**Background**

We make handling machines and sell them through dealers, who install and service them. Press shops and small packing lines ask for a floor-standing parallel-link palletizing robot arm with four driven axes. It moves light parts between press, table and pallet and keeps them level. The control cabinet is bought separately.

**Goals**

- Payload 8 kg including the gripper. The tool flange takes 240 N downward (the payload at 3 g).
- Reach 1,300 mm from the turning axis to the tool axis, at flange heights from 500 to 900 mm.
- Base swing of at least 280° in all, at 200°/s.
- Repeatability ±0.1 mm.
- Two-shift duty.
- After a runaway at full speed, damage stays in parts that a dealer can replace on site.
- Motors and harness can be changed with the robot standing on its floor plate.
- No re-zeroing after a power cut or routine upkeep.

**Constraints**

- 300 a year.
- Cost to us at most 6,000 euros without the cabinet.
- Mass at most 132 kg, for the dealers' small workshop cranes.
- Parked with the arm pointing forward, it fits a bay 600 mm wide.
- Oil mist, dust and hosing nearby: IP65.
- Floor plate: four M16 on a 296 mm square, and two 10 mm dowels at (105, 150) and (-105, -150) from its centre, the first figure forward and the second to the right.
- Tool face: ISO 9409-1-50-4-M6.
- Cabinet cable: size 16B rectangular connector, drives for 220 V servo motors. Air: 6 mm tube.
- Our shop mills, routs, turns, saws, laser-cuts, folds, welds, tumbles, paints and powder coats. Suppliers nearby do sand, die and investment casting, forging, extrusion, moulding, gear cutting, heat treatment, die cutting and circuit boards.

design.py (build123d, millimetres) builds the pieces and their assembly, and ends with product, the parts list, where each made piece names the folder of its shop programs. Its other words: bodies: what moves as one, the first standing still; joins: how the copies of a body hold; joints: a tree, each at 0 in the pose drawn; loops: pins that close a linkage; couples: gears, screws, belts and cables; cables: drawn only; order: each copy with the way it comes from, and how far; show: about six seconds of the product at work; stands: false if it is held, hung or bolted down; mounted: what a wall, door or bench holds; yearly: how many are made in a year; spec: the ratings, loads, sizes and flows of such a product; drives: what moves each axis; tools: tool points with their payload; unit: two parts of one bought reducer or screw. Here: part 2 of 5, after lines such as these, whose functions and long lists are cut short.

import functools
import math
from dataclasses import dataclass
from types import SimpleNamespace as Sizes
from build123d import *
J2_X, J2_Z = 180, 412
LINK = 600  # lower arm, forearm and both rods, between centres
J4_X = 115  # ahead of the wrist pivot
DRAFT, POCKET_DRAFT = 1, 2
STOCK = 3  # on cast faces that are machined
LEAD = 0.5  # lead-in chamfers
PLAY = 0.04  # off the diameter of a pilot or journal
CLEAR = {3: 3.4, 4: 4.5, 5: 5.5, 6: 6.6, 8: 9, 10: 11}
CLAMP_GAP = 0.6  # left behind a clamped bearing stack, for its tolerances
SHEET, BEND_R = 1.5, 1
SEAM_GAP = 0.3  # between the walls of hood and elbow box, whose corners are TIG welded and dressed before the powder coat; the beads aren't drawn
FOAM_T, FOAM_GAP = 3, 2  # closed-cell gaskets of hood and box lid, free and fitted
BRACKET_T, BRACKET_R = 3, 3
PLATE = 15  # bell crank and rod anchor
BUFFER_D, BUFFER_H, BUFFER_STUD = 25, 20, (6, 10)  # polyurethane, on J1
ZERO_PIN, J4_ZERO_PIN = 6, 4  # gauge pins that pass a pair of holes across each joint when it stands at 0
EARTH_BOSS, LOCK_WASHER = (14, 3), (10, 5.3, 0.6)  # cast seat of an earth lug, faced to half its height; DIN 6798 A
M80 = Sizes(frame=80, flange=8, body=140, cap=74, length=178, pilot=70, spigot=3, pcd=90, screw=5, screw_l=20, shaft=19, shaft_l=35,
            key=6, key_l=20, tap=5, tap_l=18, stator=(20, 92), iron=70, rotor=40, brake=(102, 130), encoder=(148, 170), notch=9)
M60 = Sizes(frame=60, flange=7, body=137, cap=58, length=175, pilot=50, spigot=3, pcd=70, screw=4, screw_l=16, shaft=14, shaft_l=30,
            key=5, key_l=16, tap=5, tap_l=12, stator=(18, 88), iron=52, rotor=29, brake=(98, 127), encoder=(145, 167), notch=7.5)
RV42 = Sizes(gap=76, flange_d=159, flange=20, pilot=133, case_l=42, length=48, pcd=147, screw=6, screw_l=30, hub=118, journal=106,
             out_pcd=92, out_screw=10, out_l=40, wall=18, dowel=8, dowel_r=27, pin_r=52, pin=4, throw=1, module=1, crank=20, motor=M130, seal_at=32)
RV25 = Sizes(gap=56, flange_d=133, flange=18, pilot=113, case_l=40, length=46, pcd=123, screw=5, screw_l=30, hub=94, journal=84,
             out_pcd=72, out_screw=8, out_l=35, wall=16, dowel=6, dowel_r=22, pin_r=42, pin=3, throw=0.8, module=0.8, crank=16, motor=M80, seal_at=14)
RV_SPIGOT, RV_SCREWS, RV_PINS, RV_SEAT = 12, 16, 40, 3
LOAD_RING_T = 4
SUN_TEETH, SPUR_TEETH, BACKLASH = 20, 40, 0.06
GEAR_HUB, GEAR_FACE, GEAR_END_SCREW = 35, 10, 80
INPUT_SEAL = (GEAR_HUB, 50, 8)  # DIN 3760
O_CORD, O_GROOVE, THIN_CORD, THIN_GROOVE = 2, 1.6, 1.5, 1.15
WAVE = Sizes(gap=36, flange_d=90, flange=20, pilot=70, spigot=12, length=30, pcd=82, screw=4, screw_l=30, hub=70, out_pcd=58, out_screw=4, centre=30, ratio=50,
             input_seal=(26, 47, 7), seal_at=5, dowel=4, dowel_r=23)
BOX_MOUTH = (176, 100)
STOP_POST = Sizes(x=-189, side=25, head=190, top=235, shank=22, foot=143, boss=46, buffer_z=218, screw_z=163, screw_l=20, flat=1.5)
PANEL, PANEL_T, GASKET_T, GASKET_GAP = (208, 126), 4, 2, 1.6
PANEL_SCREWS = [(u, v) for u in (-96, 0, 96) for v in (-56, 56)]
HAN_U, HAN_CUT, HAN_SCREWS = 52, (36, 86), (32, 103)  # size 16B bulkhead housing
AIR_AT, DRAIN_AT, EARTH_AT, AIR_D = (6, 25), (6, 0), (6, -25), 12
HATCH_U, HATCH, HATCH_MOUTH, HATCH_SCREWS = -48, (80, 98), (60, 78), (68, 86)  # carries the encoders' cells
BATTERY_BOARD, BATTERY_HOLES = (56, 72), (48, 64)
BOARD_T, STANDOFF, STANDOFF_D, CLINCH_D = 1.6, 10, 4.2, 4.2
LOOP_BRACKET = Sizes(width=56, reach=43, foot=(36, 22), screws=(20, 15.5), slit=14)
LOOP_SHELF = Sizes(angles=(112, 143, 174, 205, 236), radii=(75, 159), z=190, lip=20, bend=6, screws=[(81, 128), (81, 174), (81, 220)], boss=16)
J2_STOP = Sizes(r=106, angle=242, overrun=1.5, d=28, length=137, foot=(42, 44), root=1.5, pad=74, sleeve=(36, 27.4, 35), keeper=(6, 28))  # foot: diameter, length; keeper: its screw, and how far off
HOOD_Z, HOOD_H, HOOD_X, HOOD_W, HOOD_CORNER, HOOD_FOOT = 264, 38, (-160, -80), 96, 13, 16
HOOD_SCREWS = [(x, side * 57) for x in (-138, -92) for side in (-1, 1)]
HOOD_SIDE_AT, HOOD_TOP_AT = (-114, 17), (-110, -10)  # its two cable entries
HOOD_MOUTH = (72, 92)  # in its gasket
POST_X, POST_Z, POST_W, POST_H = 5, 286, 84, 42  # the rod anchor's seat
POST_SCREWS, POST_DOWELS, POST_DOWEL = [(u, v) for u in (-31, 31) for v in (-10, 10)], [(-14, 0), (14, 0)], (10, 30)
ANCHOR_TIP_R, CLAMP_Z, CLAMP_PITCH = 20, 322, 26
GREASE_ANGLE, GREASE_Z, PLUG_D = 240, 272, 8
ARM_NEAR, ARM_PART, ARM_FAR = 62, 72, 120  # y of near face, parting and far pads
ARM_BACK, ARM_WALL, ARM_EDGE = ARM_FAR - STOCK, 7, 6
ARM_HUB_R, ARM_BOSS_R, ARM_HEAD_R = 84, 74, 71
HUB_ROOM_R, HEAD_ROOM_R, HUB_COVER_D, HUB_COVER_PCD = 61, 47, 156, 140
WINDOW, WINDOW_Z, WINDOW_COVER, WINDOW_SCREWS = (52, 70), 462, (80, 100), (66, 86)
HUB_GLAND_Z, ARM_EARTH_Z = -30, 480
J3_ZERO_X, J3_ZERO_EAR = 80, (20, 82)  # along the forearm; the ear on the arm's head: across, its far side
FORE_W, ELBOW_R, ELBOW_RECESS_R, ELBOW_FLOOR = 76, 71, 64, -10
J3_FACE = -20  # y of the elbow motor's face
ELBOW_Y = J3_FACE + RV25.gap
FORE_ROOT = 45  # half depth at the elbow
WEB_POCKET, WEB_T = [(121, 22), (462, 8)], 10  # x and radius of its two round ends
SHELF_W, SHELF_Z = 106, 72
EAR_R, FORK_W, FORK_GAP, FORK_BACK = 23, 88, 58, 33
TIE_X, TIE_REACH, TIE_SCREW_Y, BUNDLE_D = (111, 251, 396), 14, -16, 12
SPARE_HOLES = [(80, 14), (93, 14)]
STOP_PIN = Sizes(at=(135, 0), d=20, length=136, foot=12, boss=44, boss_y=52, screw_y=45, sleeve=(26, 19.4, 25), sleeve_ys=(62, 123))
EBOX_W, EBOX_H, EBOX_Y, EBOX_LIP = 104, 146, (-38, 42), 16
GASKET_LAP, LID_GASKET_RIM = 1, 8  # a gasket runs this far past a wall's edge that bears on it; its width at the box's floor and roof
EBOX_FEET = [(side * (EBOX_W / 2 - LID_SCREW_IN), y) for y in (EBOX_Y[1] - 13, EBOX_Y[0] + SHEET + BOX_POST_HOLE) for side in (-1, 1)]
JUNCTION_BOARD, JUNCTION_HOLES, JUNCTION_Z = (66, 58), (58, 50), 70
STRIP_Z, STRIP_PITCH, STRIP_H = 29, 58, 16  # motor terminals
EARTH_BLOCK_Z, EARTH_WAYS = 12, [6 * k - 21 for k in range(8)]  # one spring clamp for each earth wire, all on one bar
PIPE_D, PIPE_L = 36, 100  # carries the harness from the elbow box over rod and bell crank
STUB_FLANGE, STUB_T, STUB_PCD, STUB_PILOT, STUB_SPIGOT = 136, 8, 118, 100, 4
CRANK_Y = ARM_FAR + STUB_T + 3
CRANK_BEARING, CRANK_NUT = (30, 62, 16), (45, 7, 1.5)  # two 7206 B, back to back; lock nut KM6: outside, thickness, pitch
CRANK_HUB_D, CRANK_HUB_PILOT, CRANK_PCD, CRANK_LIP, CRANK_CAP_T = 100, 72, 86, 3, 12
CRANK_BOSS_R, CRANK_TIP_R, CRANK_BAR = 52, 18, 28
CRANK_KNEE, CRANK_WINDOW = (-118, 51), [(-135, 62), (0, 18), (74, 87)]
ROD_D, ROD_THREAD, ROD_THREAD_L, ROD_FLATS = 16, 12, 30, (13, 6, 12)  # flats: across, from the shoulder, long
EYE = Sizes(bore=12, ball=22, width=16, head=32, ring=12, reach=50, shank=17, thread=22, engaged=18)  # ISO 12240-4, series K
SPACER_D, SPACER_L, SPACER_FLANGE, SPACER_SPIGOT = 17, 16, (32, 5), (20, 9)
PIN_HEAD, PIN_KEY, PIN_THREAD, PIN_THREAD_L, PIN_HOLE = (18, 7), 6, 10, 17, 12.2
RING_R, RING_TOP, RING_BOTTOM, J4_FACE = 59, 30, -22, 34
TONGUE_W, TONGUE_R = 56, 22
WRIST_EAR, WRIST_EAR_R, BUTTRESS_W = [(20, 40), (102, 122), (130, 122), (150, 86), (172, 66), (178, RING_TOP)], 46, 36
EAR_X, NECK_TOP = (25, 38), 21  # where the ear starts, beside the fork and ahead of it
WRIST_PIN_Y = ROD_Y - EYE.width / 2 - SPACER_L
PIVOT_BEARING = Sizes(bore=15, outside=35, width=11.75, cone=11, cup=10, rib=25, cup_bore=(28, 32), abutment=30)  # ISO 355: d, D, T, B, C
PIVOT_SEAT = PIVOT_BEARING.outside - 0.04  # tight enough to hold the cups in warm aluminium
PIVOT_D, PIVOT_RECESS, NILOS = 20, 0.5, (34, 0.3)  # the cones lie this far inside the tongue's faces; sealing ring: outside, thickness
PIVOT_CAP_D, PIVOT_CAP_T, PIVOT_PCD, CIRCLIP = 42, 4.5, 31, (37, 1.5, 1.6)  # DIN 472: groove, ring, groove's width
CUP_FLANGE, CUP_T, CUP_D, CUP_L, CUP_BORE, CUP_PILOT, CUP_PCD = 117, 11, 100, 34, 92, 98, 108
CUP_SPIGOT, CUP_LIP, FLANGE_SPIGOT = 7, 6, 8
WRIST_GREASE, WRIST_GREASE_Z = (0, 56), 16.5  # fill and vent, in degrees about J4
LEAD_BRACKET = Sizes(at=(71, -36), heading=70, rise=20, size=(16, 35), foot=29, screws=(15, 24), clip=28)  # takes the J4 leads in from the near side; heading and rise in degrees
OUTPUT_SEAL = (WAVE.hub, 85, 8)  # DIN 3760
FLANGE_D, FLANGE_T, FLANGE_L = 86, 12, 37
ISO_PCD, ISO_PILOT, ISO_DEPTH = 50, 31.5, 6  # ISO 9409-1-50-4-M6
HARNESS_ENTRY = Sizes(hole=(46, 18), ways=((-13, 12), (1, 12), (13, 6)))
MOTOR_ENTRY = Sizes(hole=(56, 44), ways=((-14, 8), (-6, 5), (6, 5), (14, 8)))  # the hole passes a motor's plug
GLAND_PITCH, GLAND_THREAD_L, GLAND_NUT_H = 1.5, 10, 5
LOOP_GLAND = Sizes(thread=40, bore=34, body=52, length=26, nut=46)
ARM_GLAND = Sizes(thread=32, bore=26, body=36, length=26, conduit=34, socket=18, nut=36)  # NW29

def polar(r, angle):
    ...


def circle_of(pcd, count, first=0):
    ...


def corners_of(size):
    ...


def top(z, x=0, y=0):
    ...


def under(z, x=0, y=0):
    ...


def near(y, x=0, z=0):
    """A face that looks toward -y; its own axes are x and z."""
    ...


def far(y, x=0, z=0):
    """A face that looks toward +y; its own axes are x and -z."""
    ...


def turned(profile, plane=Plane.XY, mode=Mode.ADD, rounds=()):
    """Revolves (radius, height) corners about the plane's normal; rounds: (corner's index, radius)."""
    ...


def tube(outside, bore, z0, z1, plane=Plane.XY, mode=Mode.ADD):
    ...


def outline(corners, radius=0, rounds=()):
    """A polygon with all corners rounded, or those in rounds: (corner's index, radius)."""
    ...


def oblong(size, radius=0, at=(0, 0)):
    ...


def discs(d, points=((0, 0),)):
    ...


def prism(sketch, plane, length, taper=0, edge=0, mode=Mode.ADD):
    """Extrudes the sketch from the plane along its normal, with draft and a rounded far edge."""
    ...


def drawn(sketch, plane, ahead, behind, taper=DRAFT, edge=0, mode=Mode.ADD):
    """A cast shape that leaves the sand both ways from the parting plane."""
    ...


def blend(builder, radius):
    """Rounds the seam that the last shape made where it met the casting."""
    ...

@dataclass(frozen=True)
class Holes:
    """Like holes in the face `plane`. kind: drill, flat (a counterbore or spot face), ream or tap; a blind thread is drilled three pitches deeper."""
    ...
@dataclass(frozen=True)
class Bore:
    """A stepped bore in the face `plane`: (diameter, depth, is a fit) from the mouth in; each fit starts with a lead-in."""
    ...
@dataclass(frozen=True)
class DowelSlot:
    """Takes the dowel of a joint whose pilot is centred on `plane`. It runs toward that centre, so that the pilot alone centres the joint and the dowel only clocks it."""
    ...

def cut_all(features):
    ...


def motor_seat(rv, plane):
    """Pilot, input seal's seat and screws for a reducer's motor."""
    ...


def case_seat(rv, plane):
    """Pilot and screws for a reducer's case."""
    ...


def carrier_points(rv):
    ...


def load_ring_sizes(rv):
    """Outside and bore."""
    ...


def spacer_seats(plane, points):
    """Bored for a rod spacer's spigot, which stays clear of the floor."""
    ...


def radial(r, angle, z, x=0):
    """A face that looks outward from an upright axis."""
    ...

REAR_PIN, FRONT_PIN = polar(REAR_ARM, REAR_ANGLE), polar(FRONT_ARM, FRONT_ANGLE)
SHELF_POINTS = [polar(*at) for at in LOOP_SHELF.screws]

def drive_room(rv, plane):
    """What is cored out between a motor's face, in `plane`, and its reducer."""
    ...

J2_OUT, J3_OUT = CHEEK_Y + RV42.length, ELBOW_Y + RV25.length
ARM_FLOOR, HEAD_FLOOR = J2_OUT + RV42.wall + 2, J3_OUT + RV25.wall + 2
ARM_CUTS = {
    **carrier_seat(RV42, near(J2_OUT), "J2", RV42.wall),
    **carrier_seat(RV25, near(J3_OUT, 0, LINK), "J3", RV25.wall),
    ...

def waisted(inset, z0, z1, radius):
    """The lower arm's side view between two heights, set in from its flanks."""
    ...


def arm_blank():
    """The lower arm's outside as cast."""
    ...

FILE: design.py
@functools.cache
def arm_rooms():
    """Cored out: the hub and the beam with its window, and the head on both sides of the carrier's wall."""
    floor = ARM_FLOOR
    with BuildPart() as beam:
        prism(discs(2 * HUB_ROOM_R), near(ARM_FAR + 6), ARM_FAR + 6 - floor, DRAFT, edge=5)
        prism(waisted(ARM_WALL + 1, ARM_HUB_R - 4, LINK - ARM_HEAD_R + 2, 10), near(ARM_BACK - ARM_WALL), ARM_BACK - ARM_WALL - floor, edge=4)
        prism(oblong((70, 60), 0, (0, HUB_ROOM_R + 10)), near(ARM_BACK - ARM_WALL - 6), ARM_BACK - ARM_WALL - 6 - floor)
        prism(oblong(WINDOW, 10, (0, WINDOW_Z)), near(ARM_FAR + 6), 20)
        prism(discs(EARTH_BOSS[0]), far(floor, 0, ARM_EARTH_Z), EARTH_BOSS[1], 10, mode=Mode.SUBTRACT)
    with BuildPart() as socket:
        prism(discs(RV25.pilot + 6), near(ARM_NEAR - 2, 0, LINK), ARM_NEAR - 2 - J3_OUT + RV_SEAT + STOCK, POCKET_DRAFT, edge=2)
    with BuildPart() as well:
        prism(discs(2 * HEAD_ROOM_R), near(ARM_FAR + 4, 0, LINK), ARM_FAR + 4 - HEAD_FLOOR, POCKET_DRAFT, edge=2)
    return beam.part, socket.part, well.part


def make_lower_arm():
    with BuildPart() as arm:
        add(arm_blank())
        add(arm_rooms(), mode=Mode.SUBTRACT)
        split(bisect_by=far(ARM_FAR), keep=Keep.BOTTOM)
        tube(2 * ARM_BOSS_R, 0, 0, STOCK + 1, near(J2_OUT - RV_SEAT), Mode.SUBTRACT)
        tube(RV25.pilot + 3, 0, 0, STOCK + 3, near(J3_OUT - RV_SEAT, 0, LINK), Mode.SUBTRACT)
        cut_all(ARM_CUTS)
    return arm.part


# ================================================================ forearm
FORE_TAPER = math.degrees(math.asin((FORE_ROOT - EAR_R) / LINK))


def fore_top(x, y):
    """A place on the near half of the forearm's upper face, which falls toward the wrist and by its draft toward the side."""
    ridge = (Rot(0, FORE_TAPER, 0) * Pos(0, 0, FORE_ROOT) * Rot(DRAFT, 0, 0))
    return Plane(ridge * Pos(x, y, 0))


FORE_CUTS = {
    **dict(zip(("motor bore", "motor screws"), motor_seat(RV25, near(J3_FACE)))),
    **dict(zip(("case bore", "case screws"), case_seat(RV25, far(ELBOW_Y)))),
    "pivot bore": Bore(far(FORK_W / 2, LINK), [(PIVOT_D, FORK_W, True)]),
    "pivot screws": Holes(far(FORK_W / 2, LINK), circle_of(PIVOT_PCD, 3), 4, 9, "tap"),
    "spare holes": Holes(near(-FORE_W / 2), SPARE_HOLES, 5, 10, "tap"),
    "stop bore": Bore(far(STOP_PIN.boss_y, *STOP_PIN.at), [(STOP_PIN.d, STOP_PIN.boss_y - STOP_PIN.foot, True)]),
    "stop screw": Holes(top(STOP_PIN.at[1] + STOP_PIN.boss / 2 - 1), [(STOP_PIN.at[0], STOP_PIN.screw_y)], 6, (STOP_PIN.boss - STOP_PIN.d) / 2, "tap", through=True, above=1),
    "zero hole": Holes(far(FORE_W / 2), [(J3_ZERO_X, 0)], ZERO_PIN, 10, "ream"),
    "box screws": Holes(top(SHELF_Z), EBOX_FEET, 5, 10, "tap"),
    "tie screws": Holes(fore_top(0, TIE_SCREW_Y), [(x, 0) for x in TIE_X], 4, 9, "tap", above=1),
    **{f"grease {k}": Holes(Plane((x, 13, z), z_dir=(x, 0, z)), [(0, 0)], PLUG_D, 24, "tap", through=True, above=1) for k, (x, z) in enumerate((polar(ELBOW_R, 180), polar(ELBOW_R, 270)), 1)},
}


def tapered_slot(ends):
    """The outline round two circles on the x axis, given as (x, radius)."""
    (x0, r0), (x1, r1) = ends
    lean = math.degrees(math.acos((r0 - r1) / (x1 - x0)))
    (u0, v0), (u1, v1) = polar(r0, lean), polar(r1, lean)
    with BuildSketch() as shape:
        with BuildLine():
            ThreePointArc((x0 + u0, v0), (x0 - r0, 0), (x0 + u0, -v0))
            Line((x0 + u0, -v0), (x1 + u1, -v1))
            ThreePointArc((x1 + u1, -v1), (x1 + r1, 0), (x1 + u1, v1))
            Line((x1 + u1, v1), (x0 + u0, v0))
        make_face()
    return shape.sketch


@functools.cache
def forearm_blank():
    """The forearm's outside as cast; the parting is y = 0."""
    parting, half = near(0), FORE_W / 2
    beam = tapered_slot([(0, FORE_ROOT), (LINK, EAR_R)])
    with BuildSketch() as side:
        Circle(ELBOW_R)
        add(beam)
        fillet(side.vertices().filter_by(lambda v: 0 < v.X < ELBOW_R), 24)
    with BuildPart() as flare:
        reach = FORK_W / 2 + STOCK
        turned([(0, -reach), (EAR_R - 2, -reach), (EAR_R - 1, STOCK - reach), (EAR_R + 22, 1 - half), (EAR_R + 22, half - 1), (EAR_R - 1, reach - STOCK), (EAR_R - 2, reach), (0, reach)], near(0, LINK))
        with BuildPart(mode=Mode.INTERSECT):
            drawn(tapered_slot([(0, FORE_ROOT - 0.3), (LINK, EAR_R - 0.3)]), parting, reach, reach)
    with BuildPart() as blank:
        drawn(side.sketch, parting, half, half, edge=3)
        add(flare.part)
        drawn(oblong((SHELF_W, 50), 3, (0, SHELF_Z + STOCK - 25)), parting, half - 3, half - 3, edge=2)
        for way in (1, -1):
            prism(tapered_slot(WEB_POCKET), near(-way * (half + 1)), -way * (half + 1 - WEB_T / 2), POCKET_DRAFT, edge=4, mode=Mode.SUBTRACT)
        prism(oblong((STOP_PIN.boss - 4, STOP_PIN.boss + 10), 2), far(0, *STOP_PIN.at), half - 1, DRAFT)
        prism(discs(STOP_PIN.boss + 1), far(0, *STOP_PIN.at), STOP_PIN.boss_y + STOCK, DRAFT)
        prism(discs(2 * ELBOW_RECESS_R), near(-half - 1), -half - 1 - ELBOW_FLOOR, POCKET_DRAFT, edge=4, mode=Mode.SUBTRACT)
        floor = near(ELBOW_FLOOR + 1)
        prism(oblong((M80.frame + 4, M80.frame + 4), 8), floor, ELBOW_FLOOR + 1 - J3_FACE + STOCK, POCKET_DRAFT)
        blend(blank, 3)
        for size in ((2 * ELBOW_RECESS_R + 4, 11), (11, 2 * ELBOW_RECESS_R + 4)):
            prism(oblong(size), floor, ELBOW_FLOOR - J3_FACE, 8, edge=2)
    return blank.part


@functools.cache
def forearm_room():
    with BuildPart() as room:
        add(drive_room(RV25, near(J3_FACE)))
        wall = -RV25.seal_at - INPUT_SEAL[2] - 5
        turned([(0, wall), (RV25.pilot / 2 - 7, wall), (RV25.pilot / 2 - 5, -RV25.gap), (0, -RV25.gap)], near(J3_FACE), rounds=[(1, 5)])
    return room.part


def make_forearm():
    with BuildPart() as forearm:
        add(forearm_blank())
        add(forearm_room(), mode=Mode.SUBTRACT)
        split(bisect_by=top(SHELF_Z), keep=Keep.BOTTOM)
        for face in (far(FORK_W / 2, LINK), near(-FORK_W / 2, LINK), FORE_CUTS["stop bore"].plane):
            tube(2 * EAR_R + 2, 0, 0, STOCK + 1, face, Mode.SUBTRACT)
        tube(RV25.flange_d + 3, 0, 0, STOCK + 1, far(ELBOW_Y), Mode.SUBTRACT)
        tube(M80.frame * 1.45, 0, 0, STOCK + 1, near(J3_FACE), Mode.SUBTRACT)
        prism(oblong((2 * FORK_BACK + 20, FORK_GAP), 9, (LINK + 10, 0)), top(-2 * EAR_R), 4 * EAR_R, mode=Mode.SUBTRACT)
        cut_all(FORE_CUTS)
    return forearm.part


# ================================================================ wrist housing
WAVE_Z = J4_FACE - WAVE.gap
LEAD_FACE = Plane((*LEAD_BRACKET.at, RING_TOP), (*polar(-1, LEAD_BRACKET.heading), 0), (*polar(1, LEAD_BRACKET.heading + 90), 0))
WRIST_CUTS = {
    "motor bore": Bore(top(J4_FACE, J4_X), [(M60.pilot, WAVE.seal_at - 1, True), (WAVE.input_seal[1], WAVE.seal_at + WAVE.input_seal[2], True), (44, WAVE.gap, False)]),
    **{f"grease {k}": Holes(radial(RING_R, angle, WRIST_GREASE_Z, J4_X), [(0, 0)], PLUG_D, RING_R - 21, "tap", through=True, above=1) for k, angle in enumerate(WRIST_GREASE, 1)},
    "bracket screws": Holes(top(RING_TOP), [tuple(LEAD_FACE.offset(out).origin)[:2] for out in LEAD_BRACKET.screws], 4, 9, "tap"),
    "motor screws": Holes(top(J4_FACE, J4_X), circle_of(M60.pcd, 4, 45), M60.screw, M60.screw_l - M60.flange + 2, "tap"),
    "reducer bore": Bore(under(RING_BOTTOM, J4_X), [(CUP_PILOT, WAVE_Z - RING_BOTTOM, True), (WAVE.pilot, WAVE_Z - RING_BOTTOM + WAVE.spigot + 1, True)]),
    "reducer screws": Holes(under(WAVE_Z, J4_X), circle_of(WAVE.pcd, 8, 22.5), WAVE.screw, WAVE.screw_l - WAVE.flange + 2, "tap"),
    "cup screws": Holes(under(RING_BOTTOM, J4_X), circle_of(CUP_PCD, 8, 22.5), 4, 11, "tap"),
    "pivot bore": Bore(near(-TONGUE_W / 2), [(PIVOT_SEAT, TONGUE_W, True)]),
    "far lead-in": Bore(far(TONGUE_W / 2), [(PIVOT_SEAT, 2 * LEAD, True)]),
    "spacer seat": spacer_seats(far(WRIST_PIN_Y), [(FRONT_PIN[0], -FRONT_PIN[1])]),
    "pin hole": Holes(far(WRIST_PIN_Y), [(FRONT_PIN[0], -FRONT_PIN[1])], PIN_HOLE, PLATE - 2, "flat"),
    "pin thread": Holes(far(WRIST_PIN_Y - PLATE + 2), [(FRONT_PIN[0], -FRONT_PIN[1])], PIN_THREAD, 26, "tap", through=True),
}


@functools.cache
def wrist_blank():
    """The wrist housing's outside as cast; the parting is z = 0."""
    half = TONGUE_W / 2 + STOCK
    crest, (wing, cheek) = WRIST_EAR[1][1], EAR_X
    with BuildSketch() as plan:
        add(tapered_slot([(38, TONGUE_W / 2 - 1), (J4_X, RING_R)]))
        add(oblong((38, TONGUE_W - 3), 3, (19, 0)))
        add(outline([(cheek, 0), (J4_X, 0), (J4_X, RING_R), (wing, RING_R), (wing, WRIST_EAR_R), (cheek, WRIST_EAR_R)], rounds=[(3, 4), (4, 4), (5, 4)]))
        fillet(plan.vertices().filter_by(lambda v: 26 < v.X < 38 and v.Y < 0), 14)
    with BuildSketch() as inside:
        add(discs(2 * WRIST_EAR_R, [(J4_X, 0)]))
        add(outline([(-10, -2 * RING_R), (2 * J4_X, -2 * RING_R), (2 * J4_X, 2), (J4_X, 2), (J4_X, WRIST_EAR_R + 0.2), (-10, WRIST_EAR_R + 0.2)]))
    buttress = oblong((BUTTRESS_W + 4, 46), 6, (FRONT_PIN[0], WRIST_PIN_Y + STOCK + 1 - 23))
    with BuildPart() as blank:
        drawn(plan.sketch, top(0), crest + 2, STOCK - RING_BOTTOM)
        prism(buttress, top(0), crest + 2, DRAFT)
        prism(buttress, top(0), -14, 20)
        prism(inside.sketch, top(RING_TOP), crest, -DRAFT, mode=Mode.SUBTRACT)
        sky = [*WRIST_EAR, (WRIST_EAR[-1][0], 200), (WRIST_EAR[0][0], 200)]
        prism(outline(sky, rounds=[(1, 13), (2, 13), (3, 60), (4, 30)]), near(-RING_R - 5), -200, mode=Mode.SUBTRACT)
        prism(outline([(-5, NECK_TOP), (wing - 1, NECK_TOP), (cheek + 12, RING_TOP + 4), (-5, RING_TOP + 4)], rounds=[(1, 20)]), near(TONGUE_W / 2 + 2), 2 * RING_R, mode=Mode.SUBTRACT)
        lead_in = [(0, half), (TONGUE_R - 3, half - 1), (TONGUE_R, TONGUE_W / 2 - 1.5)]
        turned([(r, -y) for r, y in lead_in] + lead_in[::-1], near(0))
        prism(oblong((M60.frame + 4, M60.frame + 4), 6, (J4_X, 0)), top(RING_TOP - 2), J4_FACE + STOCK - RING_TOP + 2, POCKET_DRAFT)
        blend(blank, 2)
    return blank.part


@functools.cache
def wrist_room():
    with BuildPart() as room:
        turned([(0, J4_FACE + STOCK + 2), (19, J4_FACE + STOCK + 2), (19, WAVE_Z + WAVE.spigot - 2), (WAVE.pilot / 2 - STOCK, WAVE_Z + WAVE.spigot - 2), (WAVE.pilot / 2 - STOCK, WAVE_Z - STOCK),
                (CUP_PILOT / 2 - STOCK, WAVE_Z - STOCK), (CUP_PILOT / 2 - STOCK, RING_BOTTOM - STOCK - 2), (0, RING_BOTTOM - STOCK - 2)], top(0, J4_X))
    return room.part


def make_wrist_housing():
    with BuildPart() as wrist:
        add(wrist_blank())
        add(wrist_room(), mode=Mode.SUBTRACT)
        for face in (under(RING_BOTTOM), far(WRIST_PIN_Y)):
            split(bisect_by=face, keep=Keep.BOTTOM)
        tube(2 * WRIST_EAR_R - 6, 0, 0, STOCK + 1, top(J4_FACE, J4_X), Mode.SUBTRACT)
        for face in (near(-TONGUE_W / 2), far(TONGUE_W / 2)):
            tube(2 * TONGUE_R + 8, 0, 0, STOCK + 1, face, Mode.SUBTRACT)
        tube(CIRCLIP[0], 0, -CIRCLIP[2] / 2, CIRCLIP[2] / 2, near(0), Mode.SUBTRACT)
        cut_all(WRIST_CUTS)
    return wrist.part


# ================================================================ turned pieces; each profile is (radius, z) round its section
def ring_profile(outside, bore, length, edge=0.3):
    a, b = outside / 2, bore / 2
    return [(b + edge, 0), (a - edge, 0), (a, edge), (a, length - edge), (a - edge, length), (b + edge, length), (b, length - edge), (b, edge)]


def revolved(profile, cuts=None):
    with BuildPart() as piece:
        turned(profile)
        if cuts:
            cut_all(cuts)
    return piece.part


def involute(module, teeth, first=0):
    """A spur gear's outline, with a tooth at the angle `first`."""
    pitch, pressure = module * teeth / 2, math.radians(20)
    base, tip, root = pitch * math.cos(pressure), pitch + module, pitch - 1.25 * module

    def half_angle(r):
        roll = math.acos(min(base / r, 1))
        return math.degrees((math.pi * module - BACKLASH) / 4 / pitch + math.tan(pressure) - pressure - math.tan(roll) + roll)

    start = max(base, root)
    radii = [start + (tip - start) * k / 3 for k in range(4)]
    edges = []
    for k in range(teeth):
        middle, step = first + 360 * k / teeth, 360 / teeth
        for side in (-1, 1):
            edges.append(Edge.make_spline([Vector(*polar(r, middle + side * half_angle(r))) for r in radii]))
            if start > root:
                edges.append(Edge.make_line(polar(root, middle + side * half_angle(start)), polar(start, middle + side * half_angle(start))))
        edges.append(Edge.make_three_point_arc(*[polar(tip, middle + side * half_angle(tip)) for side in (-1, 0, 1)]))
        edges.append(Edge.make_three_point_arc(*[polar(root, middle + a) for a in (half_angle(start), step / 2, step - half_angle(start))]))
    return Face(Wire(edges))


def input_gear_sizes(rv):
    """From the motor's face: the hub over the shaft's end, a shank under the teeth's root, and teeth at the reducer's far end."""
    m = rv.motor
    end = rv.gap + rv.length - 1
    return Sizes(mouth=m.shaft_l - m.key_l - 7, floor=m.shaft_l, shoulder=m.shaft_l + 7, teeth=end - GEAR_FACE, end=end, bore=m.shaft, relief=m.shaft + 6.4, relief_w=4,
                 shank=rv.module * (SUN_TEETH - 2.5) - 0.6, tip=rv.module * (SUN_TEETH + 2), hole=CLEAR[m.tap], keyway=m.shaft / 2 + 2.8)


def input_gear_profile(rv):
    g, hub = input_gear_sizes(rv), GEAR_HUB / 2
    return [(g.bore / 2 + LEAD, g.mouth), (hub - LEAD, g.mouth), (hub, g.mouth + LEAD), (hub, g.shoulder - 3), (hub - 1.5, g.shoulder), (g.shank / 2 + 1, g.shoulder), (g.shank / 2, g.shoulder + 1),
            (g.shank / 2, g.teeth - 6), (g.tip / 2, g.teeth), (g.tip / 2, g.end - LEAD), (g.tip / 2 - LEAD, g.end), (g.hole / 2, g.end), (g.hole / 2, g.floor),
            (g.relief / 2, g.floor), (g.relief / 2, g.floor - g.relief_w), (g.bore / 2, g.floor - g.relief_w), (g.bore / 2, g.mouth + LEAD)]


def input_gear(rv):
    g = input_gear_sizes(rv)
    with BuildPart() as gaps:
        tube(g.tip + 2, 0, g.teeth - 7, g.end + 1)
        extrude(top(g.teeth - 8) * involute(rv.module, SUN_TEETH), GEAR_FACE + 10, (0, 0, 1), mode=Mode.SUBTRACT)
    with BuildPart() as gear:
        turned(input_gear_profile(rv))
        add(gaps.part, mode=Mode.SUBTRACT)
        prism(oblong((g.keyway, rv.motor.key), 0, (g.keyway / 2, 0)), top(g.mouth), g.floor - g.mouth - 1, mode=Mode.SUBTRACT)
    return gear.part


def make_large_input_gear():
    return input_gear(RV42)


def make_small_input_gear():
    return input_gear(RV25)


def countersink(plane, points, d):
    """For ISO 10642 heads."""
    for u, v in points:
        turned([(0, 0), (1.12 * d, 0), (0, -1.12 * d)], plane.shift_origin(plane.from_local_coords((u, v))), Mode.SUBTRACT)


STUB_SEAT = CRANK_Y + CRANK_LIP - ARM_FAR
STUB_STACK = STUB_SEAT + 2 * CRANK_BEARING[2]
STUB_END, STUB_RELIEF, STUB_R, STUB_SHOULDER_R = STUB_STACK + CRANK_NUT[1] + 1, (STUB_STACK - 3.5, STUB_STACK - 1), CRANK_BEARING[0] / 2, CRANK_BEARING[0] / 2 + 4
STUB_PROFILE = [(0, -STUB_SPIGOT), ((STUB_PILOT - PLAY) / 2 - LEAD, -STUB_SPIGOT), ((STUB_PILOT - PLAY) / 2, LEAD - STUB_SPIGOT), ((STUB_PILOT - PLAY) / 2, 0), (STUB_FLANGE / 2 - LEAD, 0),
                (STUB_FLANGE / 2, LEAD), (STUB_FLANGE / 2, STUB_T - LEAD), (STUB_FLANGE / 2 - LEAD, STUB_T), (STUB_SHOULDER_R + 2, STUB_T), (STUB_SHOULDER_R, STUB_T + 2), (STUB_SHOULDER_R, STUB_SEAT),
                (STUB_R, STUB_SEAT), (STUB_R, STUB_RELIEF[0]), (STUB_R - 1.1, STUB_RELIEF[0]), (STUB_R - 1.1, STUB_RELIEF[1]), (STUB_R, STUB_RELIEF[1]), (STUB_R, STUB_END - 1), (STUB_R - 1, STUB_END), (0, STUB_END)]
STUB_CUTS = {"holes": Holes(top(STUB_T), circle_of(STUB_PCD, 6), CLEAR[6], STUB_T, through=True)}


def make_crank_stub():
    with BuildPart() as stub:
        turned(STUB_PROFILE)
        cut_all(STUB_CUTS)
        countersink(top(STUB_T), STUB_CUTS["holes"].points, 6)
    return stub.part


HUB_L = CRANK_LIP + 2 * CRANK_BEARING[2]
HUB_PROFILE = [(CRANK_BEARING[1] / 2 - 3, 0), ((CRANK_HUB_PILOT - PLAY) / 2 - LEAD, 0), ((CRANK_HUB_PILOT - PLAY) / 2, LEAD), ((CRANK_HUB_PILOT - PLAY) / 2, PLATE), (CRANK_HUB_D / 2 - LEAD, PLATE),
               (CRANK_HUB_D / 2, PLATE + LEAD), (CRANK_HUB_D / 2, HUB_L - LEAD), (CRANK_HUB_D / 2 - LEAD, HUB_L), (CRANK_BEARING[1] / 2 + LEAD, HUB_L), (CRANK_BEARING[1] / 2, HUB_L - LEAD),
               (CRANK_BEARING[1] / 2, CRANK_LIP), (CRANK_BEARING[1] / 2 - 3, CRANK_LIP)]
HUB_CUTS = {"holes": Holes(top(HUB_L), circle_of(CRANK_PCD, 6), CLEAR[5], HUB_L - PLATE, through=True)}


def make_crank_hub():
    return revolved(HUB_PROFILE, HUB_CUTS)


CRANK_CAP_PROFILE = [(0, CRANK_CAP_T - 3), (CRANK_BEARING[1] / 2 - 3, CRANK_CAP_T - 3), (CRANK_BEARING[1] / 2 - 3, 0), (CRANK_HUB_D / 2 - LEAD, 0), (CRANK_HUB_D / 2, LEAD), (CRANK_HUB_D / 2, CRANK_CAP_T - 1), (CRANK_HUB_D / 2 - 1, CRANK_CAP_T), (0, CRANK_CAP_T)]
CRANK_CAP_CUTS = {"holes": Holes(top(CRANK_CAP_T), circle_of(CRANK_PCD, 6), CLEAR[5], CRANK_CAP_T, through=True), "counterbores": Holes(top(CRANK_CAP_T), circle_of(CRANK_PCD, 6), 10, 3.5, "flat")}


def make_crank_cap():
    return revolved(CRANK_CAP_PROFILE, CRANK_CAP_CUTS)


ROD_L = LINK - 2 * (EYE.reach - EYE.engaged)
ROD_RELIEF = (ROD_THREAD - 2.4, 3)

ROD_END_PROFILE = [(0, 0), (ROD_THREAD / 2 - 1.2, 0), (ROD_THREAD / 2, 1.2), (ROD_THREAD / 2, ROD_THREAD_L - ROD_RELIEF[1]), (ROD_RELIEF[0] / 2, ROD_THREAD_L - ROD_RELIEF[1]),
                   (ROD_RELIEF[0] / 2, ROD_THREAD_L), (ROD_D / 2 - 1, ROD_THREAD_L), (ROD_D / 2, ROD_THREAD_L + 1)]
ROD_PROFILE = ROD_END_PROFILE + [(r, ROD_L - z) for r, z in ROD_END_PROFILE[::-1]]


def make_tie_rod():
    """A right-hand thread at z = 0 and a left-hand one at the other end, so that turning the rod sets its length."""
    across, start, length = ROD_FLATS
    with BuildPart() as rod:
        turned(ROD_PROFILE)
        for side in (-1, 1):
            for z in (ROD_THREAD_L + start, ROD_L - ROD_THREAD_L - start - length):
                prism(oblong((ROD_D, ROD_D), 0, (side * (across + ROD_D) / 2, 0)), top(z), length, mode=Mode.SUBTRACT)
    return rod.part


PIN_GRIP = EYE.width + SPACER_L + PLATE - 2.5
PIN_END = PIN_GRIP + PIN_THREAD_L + 2
PIN_R = (EYE.bore - 0.02) / 2
PIN_PROFILE = [(0, -PIN_HEAD[1]), (PIN_HEAD[0] / 2 - 1.5, -PIN_HEAD[1]), (PIN_HEAD[0] / 2, 1.5 - PIN_HEAD[1]), (PIN_HEAD[0] / 2, 0), (PIN_R, 0), (PIN_R, PIN_GRIP - LEAD), (PIN_R - LEAD, PIN_GRIP),
               (PIN_THREAD / 2 - 1, PIN_GRIP), (PIN_THREAD / 2 - 1, PIN_GRIP + 2.5), (PIN_THREAD / 2, PIN_GRIP + 2.5), (PIN_THREAD / 2, PIN_END - 1), (PIN_THREAD / 2 - 1, PIN_END), (0, PIN_END)]
PIN_CUTS = {"socket": Holes(under(-PIN_HEAD[1]), [(0, 0)], PIN_KEY, 5.5)}
PIN_SOCKET = 4.5


def hexagon(across):
    with BuildSketch() as shape:
        RegularPolygon(across / 2, 6, major_radius=False)
    return shape.sketch


def make_rod_pin():
    with BuildPart() as pin:
        turned(PIN_PROFILE)
        cut_all(PIN_CUTS)
        prism(hexagon(PIN_KEY + 0.1), top(-PIN_HEAD[1]), PIN_SOCKET, mode=Mode.SUBTRACT)
    return pin.part


SPACER_BORE_R, SPIGOT_R = (EYE.bore + 0.02) / 2, (SPACER_SPIGOT[0] - PLAY) / 2
SPACER_END = SPACER_L + SPACER_SPIGOT[1]
SPACER_PROFILE = [(SPACER_BORE_R + LEAD, 0), (SPACER_D / 2, 0), (SPACER_D / 2, 2), (SPACER_FLANGE[0] / 2, SPACER_L - SPACER_FLANGE[1]), (SPACER_FLANGE[0] / 2, SPACER_L), (SPIGOT_R, SPACER_L),
                  (SPIGOT_R, SPACER_END - LEAD), (SPIGOT_R - LEAD, SPACER_END), (SPACER_BORE_R + LEAD, SPACER_END), (SPACER_BORE_R, SPACER_END - LEAD), (SPACER_BORE_R, LEAD)]
CONE_Y = TONGUE_W / 2 - PIVOT_RECESS  # the cones' outer faces, from the tongue's middle
INNER_SPACER_L, OUTER_SPACER_L = 2 * (CONE_Y - PIVOT_BEARING.cone), CONE_Y - PIVOT_BEARING.width - CIRCLIP[1] / 2
COLLAR_R, COLLAR_Z = PIVOT_BEARING.abutment / 2 - 0.2, (INNER_SPACER_L / 2 + 2, INNER_SPACER_L / 2 + 7)  # centres the inner spacer in the near outer one until the pin is in
INNER_BORE_R = PIVOT_BEARING.bore / 2 + 0.05
INNER_SPACER_PROFILE = [(INNER_BORE_R + LEAD, 0), (PIVOT_D / 2, 0), (PIVOT_D / 2, COLLAR_Z[0]), (COLLAR_R - LEAD, COLLAR_Z[0]), (COLLAR_R, COLLAR_Z[0] + LEAD), (COLLAR_R, COLLAR_Z[1] - LEAD), (COLLAR_R - LEAD, COLLAR_Z[1]),
                        (PIVOT_D / 2, COLLAR_Z[1]), (PIVOT_D / 2, INNER_SPACER_L), (INNER_BORE_R + LEAD, INNER_SPACER_L), (INNER_BORE_R, INNER_SPACER_L - 1), (INNER_BORE_R, 1)]
OUTER_SPACER_PROFILE = ring_profile(PIVOT_SEAT - 0.1, PIVOT_BEARING.abutment, OUTER_SPACER_L)


def make_rod_spacer():
    return revolved(SPACER_PROFILE)


def make_inner_spacer():
    return revolved(INNER_SPACER_PROFILE)


def make_outer_spacer():
    return revolved(OUTER_SPACER_PROFILE)


PIVOT_SHOULDER, PIVOT_STACK = (FORK_W / 2 + side * (CONE_Y + NILOS[1]) for side in (-1, 1))
PIVOT_END = PIVOT_STACK + 10
PIVOT_R = (PIVOT_D - PLAY) / 2
PIVOT_PROFILE = [(0, -PIVOT_CAP_T), (PIVOT_CAP_D / 2 - LEAD, -PIVOT_CAP_T), (PIVOT_CAP_D / 2, LEAD - PIVOT_CAP_T), (PIVOT_CAP_D / 2, 0), (PIVOT_R, 0), (PIVOT_R, PIVOT_SHOULDER - LEAD), (PIVOT_R - LEAD, PIVOT_SHOULDER),
                 (PIVOT_BEARING.bore / 2, PIVOT_SHOULDER), (PIVOT_BEARING.bore / 2, PIVOT_END - 1), (PIVOT_BEARING.bore / 2 - 1, PIVOT_END), (0, PIVOT_END)]
PIVOT_CUTS = {"thread": Holes(top(PIVOT_END), [(0, 0)], 5, 16, "tap"), "holes": Holes(under(-PIVOT_CAP_T), circle_of(PIVOT_PCD, 3), CLEAR[4], PIVOT_CAP_T, through=True)}


def make_wrist_pin():
    return revolved(PIVOT_PROFILE, PIVOT_CUTS)


CAP_L = FORK_W - PIVOT_STACK + CLAMP_GAP  # its spigot clamps the inner rings while its brim stays clear of the fork
CAP_BORE = (PIVOT_BEARING.bore + PLAY, 11)
CAP_PROFILE = [(CLEAR[5] / 2, CAP_BORE[1]), (CAP_BORE[0] / 2, CAP_BORE[1]), (CAP_BORE[0] / 2, LEAD), (CAP_BORE[0] / 2 + LEAD, 0), (PIVOT_R - LEAD, 0), (PIVOT_R, LEAD), (PIVOT_R, CAP_L), (PIVOT_CAP_D / 2, CAP_L),
               (PIVOT_CAP_D / 2, CAP_L + PIVOT_CAP_T - 1.5), (PIVOT_CAP_D / 2 - 1.5, CAP_L + PIVOT_CAP_T), (CLEAR[5] / 2, CAP_L + PIVOT_CAP_T)]


def make_pivot_cap():
    with BuildPart() as cap:
        turned(CAP_PROFILE)
        countersink(top(CAP_L + PIVOT_CAP_T), [(0, 0)], 5)
    return cap.part


def sealed_spigot(d, length, cord, groove):
    """A pilot below z = 0, from its end to its root, with the groove of an O-ring half way."""
    r, (a, b) = (d - PLAY) / 2, (-length / 2 + side * 0.7 * cord for side in (-1, 1))
    return [(r - LEAD, -length), (r, LEAD - length), (r, a), (d / 2 - groove, a), (d / 2 - groove, b), (r, b), (r, 0)]


CUP_SEAT = CUP_L - CUP_LIP - OUTPUT_SEAL[2]
CUP_PROFILE = [(CUP_BORE / 2, -CUP_SPIGOT), *sealed_spigot(CUP_PILOT, CUP_SPIGOT, THIN_CORD, THIN_GROOVE), (CUP_FLANGE / 2 - LEAD, 0), (CUP_FLANGE / 2, LEAD),
               (CUP_FLANGE / 2, CUP_T - LEAD), (CUP_FLANGE / 2 - LEAD, CUP_T), (CUP_D / 2, CUP_T), (CUP_D / 2, CUP_L - 1.5), (CUP_D / 2 - 1.5, CUP_L), (WAVE.hub / 2 + 2, CUP_L), (WAVE.hub / 2 + 2, CUP_L - CUP_LIP),
               (OUTPUT_SEAL[1] / 2, CUP_L - CUP_LIP), (OUTPUT_SEAL[1] / 2, CUP_SEAT + LEAD), (OUTPUT_SEAL[1] / 2 + LEAD, CUP_SEAT), (CUP_BORE / 2, CUP_SEAT)]
J4_ZERO_AT = (0, -FLANGE_D / 2)
CUP_CUTS = {"holes": Holes(under(0), circle_of(CUP_PCD, 8, 22.5), CLEAR[4], CUP_T, through=True), "zero hole": Holes(top(CUP_L), [J4_ZERO_AT], J4_ZERO_PIN, 3.5, "flat")}


def make_wrist_cup():
    return revolved(CUP_PROFILE, CUP_CUTS)


FLANGE_PROFILE = [(0, -FLANGE_SPIGOT), *sealed_spigot(WAVE.centre, FLANGE_SPIGOT, O_CORD, O_GROOVE), (WAVE.hub / 2 - 0.8, 0), (WAVE.hub / 2, 2), (WAVE.hub / 2, FLANGE_L - FLANGE_T),
                  (FLANGE_D / 2 - LEAD, FLANGE_L - FLANGE_T), (FLANGE_D / 2, FLANGE_L - FLANGE_T + LEAD), (FLANGE_D / 2, FLANGE_L - 3), (FLANGE_D / 2 - 3, FLANGE_L), (ISO_PILOT / 2 + LEAD, FLANGE_L),
                  (ISO_PILOT / 2, FLANGE_L - LEAD), (ISO_PILOT / 2, FLANGE_L - ISO_DEPTH), (0, FLANGE_L - ISO_DEPTH)]
FLANGE_SINK = 15
FLANGE_CUTS = {
    "holes": Holes(top(FLANGE_L), circle_of(WAVE.out_pcd, 8, 22.5), CLEAR[WAVE.out_screw], FLANGE_L, through=True),
    "counterbores": Holes(top(FLANGE_L), circle_of(WAVE.out_pcd, 8, 22.5), 8, FLANGE_SINK, "flat"),
    "tool screws": Holes(top(FLANGE_L), circle_of(ISO_PCD, 4, 45), 6, 12, "tap"),
    "tool dowel": Holes(top(FLANGE_L), circle_of(ISO_PCD, 1), 6, 8, "ream"),
    "reducer dowel": DowelSlot(under(0), WAVE.dowel_r, 0, WAVE.dowel, 6),
    "zero notch": Holes(top(FLANGE_L), [J4_ZERO_AT], J4_ZERO_PIN, FLANGE_T, "flat"),
}


def make_tool_flange():
    return revolved(FLANGE_PROFILE, FLANGE_CUTS)


POST_SHANK_R = (STOP_POST.shank - PLAY) / 2
POST_SHANK_PROFILE = [(0, STOP_POST.foot), (POST_SHANK_R - 1, STOP_POST.foot), (POST_SHANK_R, STOP_POST.foot + 1), (POST_SHANK_R, STOP_POST.head), (0, STOP_POST.head)]
STOP_POST_CUTS = {
    "buffers": Holes(near(-STOP_POST.side / 2), [(0, STOP_POST.buffer_z)], BUFFER_STUD[0], STOP_POST.side, "tap", through=True),
    "set screw's flat": Holes(radial(STOP_POST.shank / 2, 180, STOP_POST.screw_z), [(0, 0)], CLEAR[8], STOP_POST.flat, "flat"),
}


def make_stop_post():
    with BuildPart() as post:
        turned(POST_SHANK_PROFILE)
        prism(oblong((STOP_POST.side, STOP_POST.side)), top(STOP_POST.head), STOP_POST.top - STOP_POST.head)
        cut_all(STOP_POST_CUTS)
    return post.part


STOP_PIN_R = (STOP_PIN.d - PLAY) / 2
STOP_PIN_PROFILE = [(0, 0), (STOP_PIN_R - 1, 0), (STOP_PIN_R, 1), (STOP_PIN_R, STOP_PIN.length - 1), (STOP_PIN_R - 1, STOP_PIN.length), (0, STOP_PIN.length)]


def make_stop_pin():
    return revolved(STOP_PIN_PROFILE)


J2_FOOT_R, J2_PIN_R = (J2_STOP.foot[0] - PLAY) / 2, J2_STOP.d / 2
J2_STOP_PROFILE = [(0, 0), (J2_FOOT_R - 1, 0), (J2_FOOT_R, 1), (J2_FOOT_R, J2_STOP.foot[1]), (J2_PIN_R + J2_STOP.root, J2_STOP.foot[1]), (J2_PIN_R, J2_STOP.foot[1] + 2 * J2_STOP.root),
                   (J2_PIN_R, J2_STOP.length - 1), (J2_PIN_R - 1, J2_STOP.length), (0, J2_STOP.length)]


def make_shoulder_stop():
    """Its foot ends flush with the leg, where a washer keeps it in."""
    return revolved(J2_STOP_PROFILE)


PIPE_RELIEF, PIPE_SOCKET = 2.5, GLAND_THREAD_L + 2
PIPE_R, PIPE_BORE_R = ARM_GLAND.thread / 2, ARM_GLAND.bore / 2
PIPE_PROFILE = [(PIPE_BORE_R + LEAD, -GLAND_THREAD_L), (PIPE_R - 1, -GLAND_THREAD_L), (PIPE_R, 1 - GLAND_THREAD_L), (PIPE_R, -PIPE_RELIEF), (PIPE_R - 1.1, -PIPE_RELIEF), (PIPE_R - 1.1, 0), (PIPE_D / 2, 0),
                (PIPE_D / 2, PIPE_L), (PIPE_R, PIPE_L), (PIPE_R, PIPE_L - PIPE_SOCKET), (PIPE_R + 0.2, PIPE_L - PIPE_SOCKET), (PIPE_R + 0.2, PIPE_L - PIPE_SOCKET - 3), (PIPE_BORE_R, PIPE_L - PIPE_SOCKET - 3),
                (PIPE_BORE_R, LEAD - GLAND_THREAD_L)]


def make_cable_pipe():
    """M32 x 1.5 outside at the box, and inside for the conduit's elbow."""
    return revolved(PIPE_PROFILE)


# ================================================================ pieces cut from plate and sheet
CRANK_CUTS = {
    "hub bore": Bore(top(PLATE), [(CRANK_HUB_PILOT, PLATE, True)]),
    "spacer seats": spacer_seats(top(PLATE), [REAR_PIN, FRONT_PIN]),
    "pin holes": Holes(top(PLATE), [REAR_PIN, FRONT_PIN], PIN_HOLE, PLATE, through=True),
    "hub screws": Holes(top(PLATE), circle_of(CRANK_PCD, 6), 5, PLATE, "tap", through=True),
}


@functools.cache
def crank_outline():
    """Three bars between the elbow and the two rod pins."""
    with BuildSketch() as frame:
        offset(outline([(0, 0), FRONT_PIN, REAR_PIN, CRANK_KNEE], rounds=[(3, 400)]), CRANK_BAR / 2)
        add(discs(2 * CRANK_TIP_R, [REAR_PIN, FRONT_PIN]))
        add(discs(2 * CRANK_BOSS_R))
    with BuildSketch() as window:
        add(outline(CRANK_WINDOW))
        add(discs(2 * CRANK_BOSS_R + 2), mode=Mode.SUBTRACT)
        fillet(window.vertices(), 6)
    with BuildSketch() as plate:
        add(frame.sketch)
        rims = (((0, 0), CRANK_BOSS_R), (REAR_PIN, CRANK_TIP_R), (FRONT_PIN, CRANK_TIP_R))
        joins = [v for v in plate.vertices() if any(abs(math.dist((v.X, v.Y), at) - r) < 0.01 and abs(v.Y - at[1]) > 0.01 for at, r in rims)]
        fillet(joins, 10)
        add(window.sketch, mode=Mode.SUBTRACT)
    return plate.sketch


def make_bell_crank():
    with BuildPart() as crank:
        prism(crank_outline(), top(0), PLATE)
        cut_all(CRANK_CUTS)
    return crank.part


ANCHOR_PIN = (J2_X + REAR_PIN[0] - POST_X, J2_Z + REAR_PIN[1] - POST_Z)
ANCHOR_CUTS = {
    "spacer seat": spacer_seats(top(PLATE), [ANCHOR_PIN]),
    "pin hole": Holes(top(PLATE), [ANCHOR_PIN], PIN_HOLE, PLATE, through=True),
    "dowel holes": Holes(top(PLATE), POST_DOWELS, POST_DOWEL[0], PLATE, "ream", through=True),
    "screw holes": Holes(top(PLATE), POST_SCREWS, CLEAR[10], PLATE, through=True),
    "clamp screws": Holes(top(PLATE), [(0, CLAMP_Z - POST_Z + side * CLAMP_PITCH / 2) for side in (-1, 1)], 5, PLATE, "tap", through=True),
}


def anchor_outline():
    (x, z), half, foot = ANCHOR_PIN, POST_W / 2, 1 - POST_H / 2
    corners = [(-half, foot), (half, foot), (half, 40), (x + ANCHOR_TIP_R, z + ANCHOR_TIP_R), (x - ANCHOR_TIP_R, z + ANCHOR_TIP_R), (-half, 40)]
    return outline(corners, rounds=[(0, 5), (1, 5), (2, 60), (3, ANCHOR_TIP_R - 2), (4, ANCHOR_TIP_R - 2), (5, 60)])


def make_rod_anchor():
    with BuildPart() as anchor:
        prism(anchor_outline(), top(0), PLATE)
        cut_all(ANCHOR_CUTS)
    return anchor.part


def opening(at, size):
    """A round hole, or a slot of (x, y) overall."""
    if not isinstance(size, tuple):
        return discs(size, [at])
    with BuildSketch() as shape:
        with Locations(at):
            SlotOverall(max(size), min(size), 90 * (size[1] > size[0]))
    return shape.sketch


def pierced(sketch, openings):
    with BuildSketch() as blank:
        add(sketch)
        for at, size in openings:
            add(opening(at, size), mode=Mode.SUBTRACT)
    return blank.sketch


def flat_piece(sketch, thickness, cuts=None):
    with BuildPart() as piece:
        prism(sketch, top(0), thickness)
        if cuts:
            cut_all(cuts)
    return piece.part


HAN_POINTS = [(HAN_U + u, v) for u, v in corners_of(HAN_SCREWS)]
HATCH_POINTS = [(HATCH_U + u, v) for u, v in corners_of(HATCH_SCREWS)]
PANEL_CUTS = {
    "connector screws": Holes(top(PANEL_T), HAN_POINTS, 4, PANEL_T, "tap", through=True),
    "hatch screws": Holes(top(PANEL_T), HATCH_POINTS, 4, PANEL_T, "tap", through=True),
    "stud hole": Holes(top(PANEL_T), [EARTH_AT], 5, PANEL_T, "ream", through=True),
}


def panel_outline():
    with BuildSketch() as panel:
        add(pierced(oblong(PANEL, 6), [(AIR_AT, AIR_D + 0.4), (DRAIN_AT, AIR_D + 0.4), *[(at, CLEAR[5]) for at in PANEL_SCREWS]]))
        add(oblong(HAN_CUT, 3, (HAN_U, 0)), mode=Mode.SUBTRACT)
        add(oblong(HATCH_MOUTH, 4, (HATCH_U, 0)), mode=Mode.SUBTRACT)
    return panel.sketch


def make_connector_plate():
    return flat_piece(panel_outline(), PANEL_T, PANEL_CUTS)


def gasket_outline():
    with BuildSketch() as gasket:
        add(pierced(oblong(PANEL, 6), [(at, CLEAR[5]) for at in PANEL_SCREWS]))
        add(oblong(BOX_MOUTH, 10), mode=Mode.SUBTRACT)
    return gasket.sketch


def make_plate_gasket():
    return flat_piece(gasket_outline(), GASKET_T)


def hatch_outline():
    return pierced(oblong(HATCH, 6), [*[(at, CLEAR[4]) for at in corners_of(HATCH_SCREWS)], *[(at, STANDOFF_D) for at in corners_of(BATTERY_HOLES)]])


def make_battery_hatch():
    return flat_piece(hatch_outline(), SHEET)


def make_hatch_gasket():
    with BuildSketch() as gasket:
        add(pierced(oblong(HATCH, 6), [(at, CLEAR[4]) for at in corners_of(HATCH_SCREWS)]))
        add(oblong(HATCH_MOUTH, 4), mode=Mode.SUBTRACT)
    return flat_piece(gasket.sketch, GASKET_T)


def load_ring_outline(rv):
    outside, bore = load_ring_sizes(rv)
    return pierced(discs(outside), [((0, 0), bore), *[(at, rv.out_screw + 0.5) for at in carrier_points(rv)]])


def make_large_load_ring():
    return flat_piece(load_ring_outline(RV42), LOAD_RING_T)


def make_elbow_load_ring():
    return flat_piece(load_ring_outline(RV25), LOAD_RING_T)


GLAND_HOLE = ARM_GLAND.thread + 0.5


def hub_cover_outline():
    return pierced(discs(HUB_COVER_D), [((0, -HUB_GLAND_Z), GLAND_HOLE), *[(at, CLEAR[5]) for at in circle_of(HUB_COVER_PCD, 6)]])


def make_hub_cover():
    return flat_piece(hub_cover_outline(), SHEET)


def make_hub_gasket():
    return flat_piece(pierced(discs(HUB_COVER_D), [((0, 0), 2 * HUB_ROOM_R), *[(at, CLEAR[5]) for at in circle_of(HUB_COVER_PCD, 6)]]), GASKET_T)


def window_cover_outline():
    return pierced(oblong(WINDOW_COVER, 7), [((0, 0), GLAND_HOLE), *[(at, CLEAR[5]) for at in corners_of(WINDOW_SCREWS)]])


def make_window_cover():
    return flat_piece(window_cover_outline(), SHEET)


def make_window_gasket():
    with BuildSketch() as gasket:
        add(pierced(oblong(WINDOW_COVER, 7), [(at, CLEAR[5]) for at in corners_of(WINDOW_SCREWS)]))
        add(oblong(WINDOW, 10), mode=Mode.SUBTRACT)
    return flat_piece(gasket.sketch, GASKET_T)


@dataclass(frozen=True)
class Wall:
    """A wall folded up from edge number `edge` of a sheet's flat middle. lip: a second fold, inward if positive, else outward.
    Openings are ((along from the wall's middle, up), size); lip holes are ((along, in from the wall's outside), diameter)."""

    edge: int
    height: float
    openings: tuple = ()
    lip: float = 0
    lip_holes: tuple = ()


FOLD = SHEET + BEND_R


def wings(middle, edge, r):
    """How far a wall runs on past the start and the end of its bend, to meet its neighbours at a welded corner."""
    a, b, c, d = (Vector(*middle[(edge + k) % len(middle)]) for k in range(-1, 3))
    halves = [math.radians(u.get_angle(v)) / 2 for u, v in ((b - a, c - b), (c - b, d - c))]
    return [(r * math.sin(half) - SEAM_GAP / 2) / math.cos(half) for half in halves]


def folded(middle, openings, walls, t=SHEET, r=BEND_R, welded=False):
    fold = t + r
    with BuildPart() as piece:
        prism(pierced(outline(middle), openings), top(0), t)
        for wall in walls:
            a, b = Vector(*middle[wall.edge]), Vector(*middle[(wall.edge + 1) % len(middle)])
            along, h = (b - a).normalized(), wall.height
            out = along.cross(Vector(0, 0, 1))
            if wall.lip > 0:
                end, rounds = [(fold, h), (fold - wall.lip, h), (fold - wall.lip, h - t), (r, h - t)], [(2, fold), (5, r)]
            elif wall.lip < 0:
                end, rounds = [(fold, h - t), (fold - wall.lip, h - t), (fold - wall.lip, h), (r, h)], [(2, r), (5, fold)]
            else:
                end, rounds = [(fold, h), (r, h)], []
            section = outline([(-1, 0), (fold, 0), *end, (r, t), (-1, t)], rounds=[(1, fold), (2 + len(end), r), *rounds])
            prism(section, Plane(b, out, -along), (b - a).length)
            if welded:
                before, after = wings(middle, wall.edge, r)
                prism(outline([(r, fold), (fold, fold), *end], rounds=rounds), Plane(b + along * after, out, -along), before + (b - a).length + after)
            face = Plane((a + b) / 2 + out * fold, along, out)
            for at, size in wall.openings:
                prism(opening(at, size), face, -t, mode=Mode.SUBTRACT)
            for at, d in wall.lip_holes:
                prism(opening(at, d), Plane(face.origin + Vector(0, 0, h), along, (0, 0, 1)), -t, mode=Mode.SUBTRACT)
    return piece.part


def loop_bracket_sheet():
    """Its origin is the gland's axis; the slit lets the lines in."""
    b = LOOP_BRACKET
    half, neck, edge, (pitch, out) = b.width / 2, b.foot[0] / 2, b.reach - BRACKET_T - BRACKET_R, b.screws
    middle = [(8 - half, -half), (half - 8, -half), (half, 8 - half), (half, half - 8), (neck, edge), (-neck, edge), (-half, half - 8), (-half, 8 - half)]
    foot = Wall(4, b.foot[1], [((side * pitch / 2, out), CLEAR[5]) for side in (-1, 1)])
    return middle, [((0, 0), LOOP_GLAND.thread + 0.5), ((0, -half), (b.slit, b.width))], [foot], BRACKET_T, BRACKET_R


def make_loop_bracket():
    return folded(*loop_bracket_sheet())


def loop_shelf_sheet():
    """It lies on its top, so that its own y is the base's -y; both ends are rounded down for the sleeves to slide over."""
    s = LOOP_SHELF
    middle = [polar(s.radii[1], -angle) for angle in s.angles[::-1]] + [polar(s.radii[0], -angle) for angle in s.angles]
    return middle, [((x, -y), CLEAR[5]) for x, y in SHELF_POINTS], [Wall(edge, s.lip) for edge in (len(s.angles) - 1, len(middle) - 1)], SHEET, s.bend


def make_loop_shelf():
    return folded(*loop_shelf_sheet())


LEAD_BRACKET_CUTS = {"clip screw": Holes(top(BRACKET_T), [(0, LEAD_BRACKET.clip)], 4, BRACKET_T, "tap", through=True)}


def lead_bracket_sheet():
    """Its own y is up from the wrist."""
    (width, high), low = LEAD_BRACKET.size, BRACKET_T + BRACKET_R
    foot = Wall(0, LEAD_BRACKET.foot, [((0, out), CLEAR[4]) for out in LEAD_BRACKET.screws])
    return [(-width / 2, low), (width / 2, low), (width / 2, high), (-width / 2, high)], [], [foot], BRACKET_T, BRACKET_R


def make_lead_bracket():
    with BuildPart() as bracket:
        add(folded(*lead_bracket_sheet()))
        cut_all(LEAD_BRACKET_CUTS)
    return bracket.part


def hood_sheet():
    """The hood lies on its back: its own y is the turret's -y."""
    x0, x1, y = HOOD_X[0] + FOLD, HOOD_X[1] - FOLD, HOOD_W / 2 - FOLD
    middle = [(x0 + HOOD_CORNER, -y), (x1, -y), (x1, y), (x0 + HOOD_CORNER, y), (x0, y - HOOD_CORNER), (x0, HOOD_CORNER - y)]
    centre = (x0 + HOOD_CORNER + x1) / 2
    feet = [[((way * (x - centre), HOOD_W / 2 - at), CLEAR[5]) for x, at in HOOD_SCREWS if at > 0] for way in (1, -1)]
    high = HOOD_H - FOAM_GAP
    walls = [Wall(0, high, [((HOOD_SIDE_AT[0] - centre, HOOD_H - HOOD_SIDE_AT[1]), HARNESS_ENTRY.hole)], -HOOD_FOOT, feet[0]), Wall(2, high, (), -HOOD_FOOT, feet[1]),
             Wall(1, high), Wall(4, high), Wall(3, high), Wall(5, high)]
    return middle, [((HOOD_TOP_AT[0], -HOOD_TOP_AT[1]), MOTOR_ENTRY.hole[::-1])], walls


def make_cable_hood():
    return folded(*hood_sheet(), welded=True)


def hood_gasket_rims():
    """Outside and inside, as corners; both follow the hood's two slanted walls."""
    x, (long, wide) = sum(HOOD_X) / 2, HOOD_MOUTH
    rims = [(HOOD_X[0] - GASKET_LAP, HOOD_X[1] + GASKET_LAP, HOOD_W / 2 + HOOD_FOOT, HOOD_FOOT), (x - long / 2, x + long / 2, wide / 2, HOOD_CORNER + FOLD)]
    return [[(x0 + cut, -y), (x1, -y), (x1, y), (x0 + cut, y), (x0, y - cut), (x0, cut - y)] for x0, x1, y, cut in rims]


def foam_gasket(rims, screws, d):
    with BuildSketch() as gasket:
        add(pierced(outline(rims[0], GASKET_LAP), [(at, CLEAR[d]) for at in screws]))
        add(outline(rims[1], GASKET_LAP), mode=Mode.SUBTRACT)
    return flat_piece(gasket.sketch, FOAM_T)


def make_hood_gasket():
    return foam_gasket(hood_gasket_rims(), HOOD_SCREWS, 5)


EBOX_DEPTH = EBOX_Y[1] - EBOX_Y[0]
JUNCTION_POINTS = [(u, JUNCTION_Z + v) for u, v in corners_of(JUNCTION_HOLES)]
STRIP_POINTS = [(side * STRIP_PITCH / 2, z) for z in (STRIP_Z, EARTH_BLOCK_Z) for side in (-1, 1)]
EBOX_MIDDLE = [(FOLD - EBOX_W / 2, FOLD), (EBOX_W / 2 - FOLD, FOLD), (EBOX_W / 2 - FOLD, EBOX_H - FOLD), (FOLD - EBOX_W / 2, EBOX_H - FOLD)]
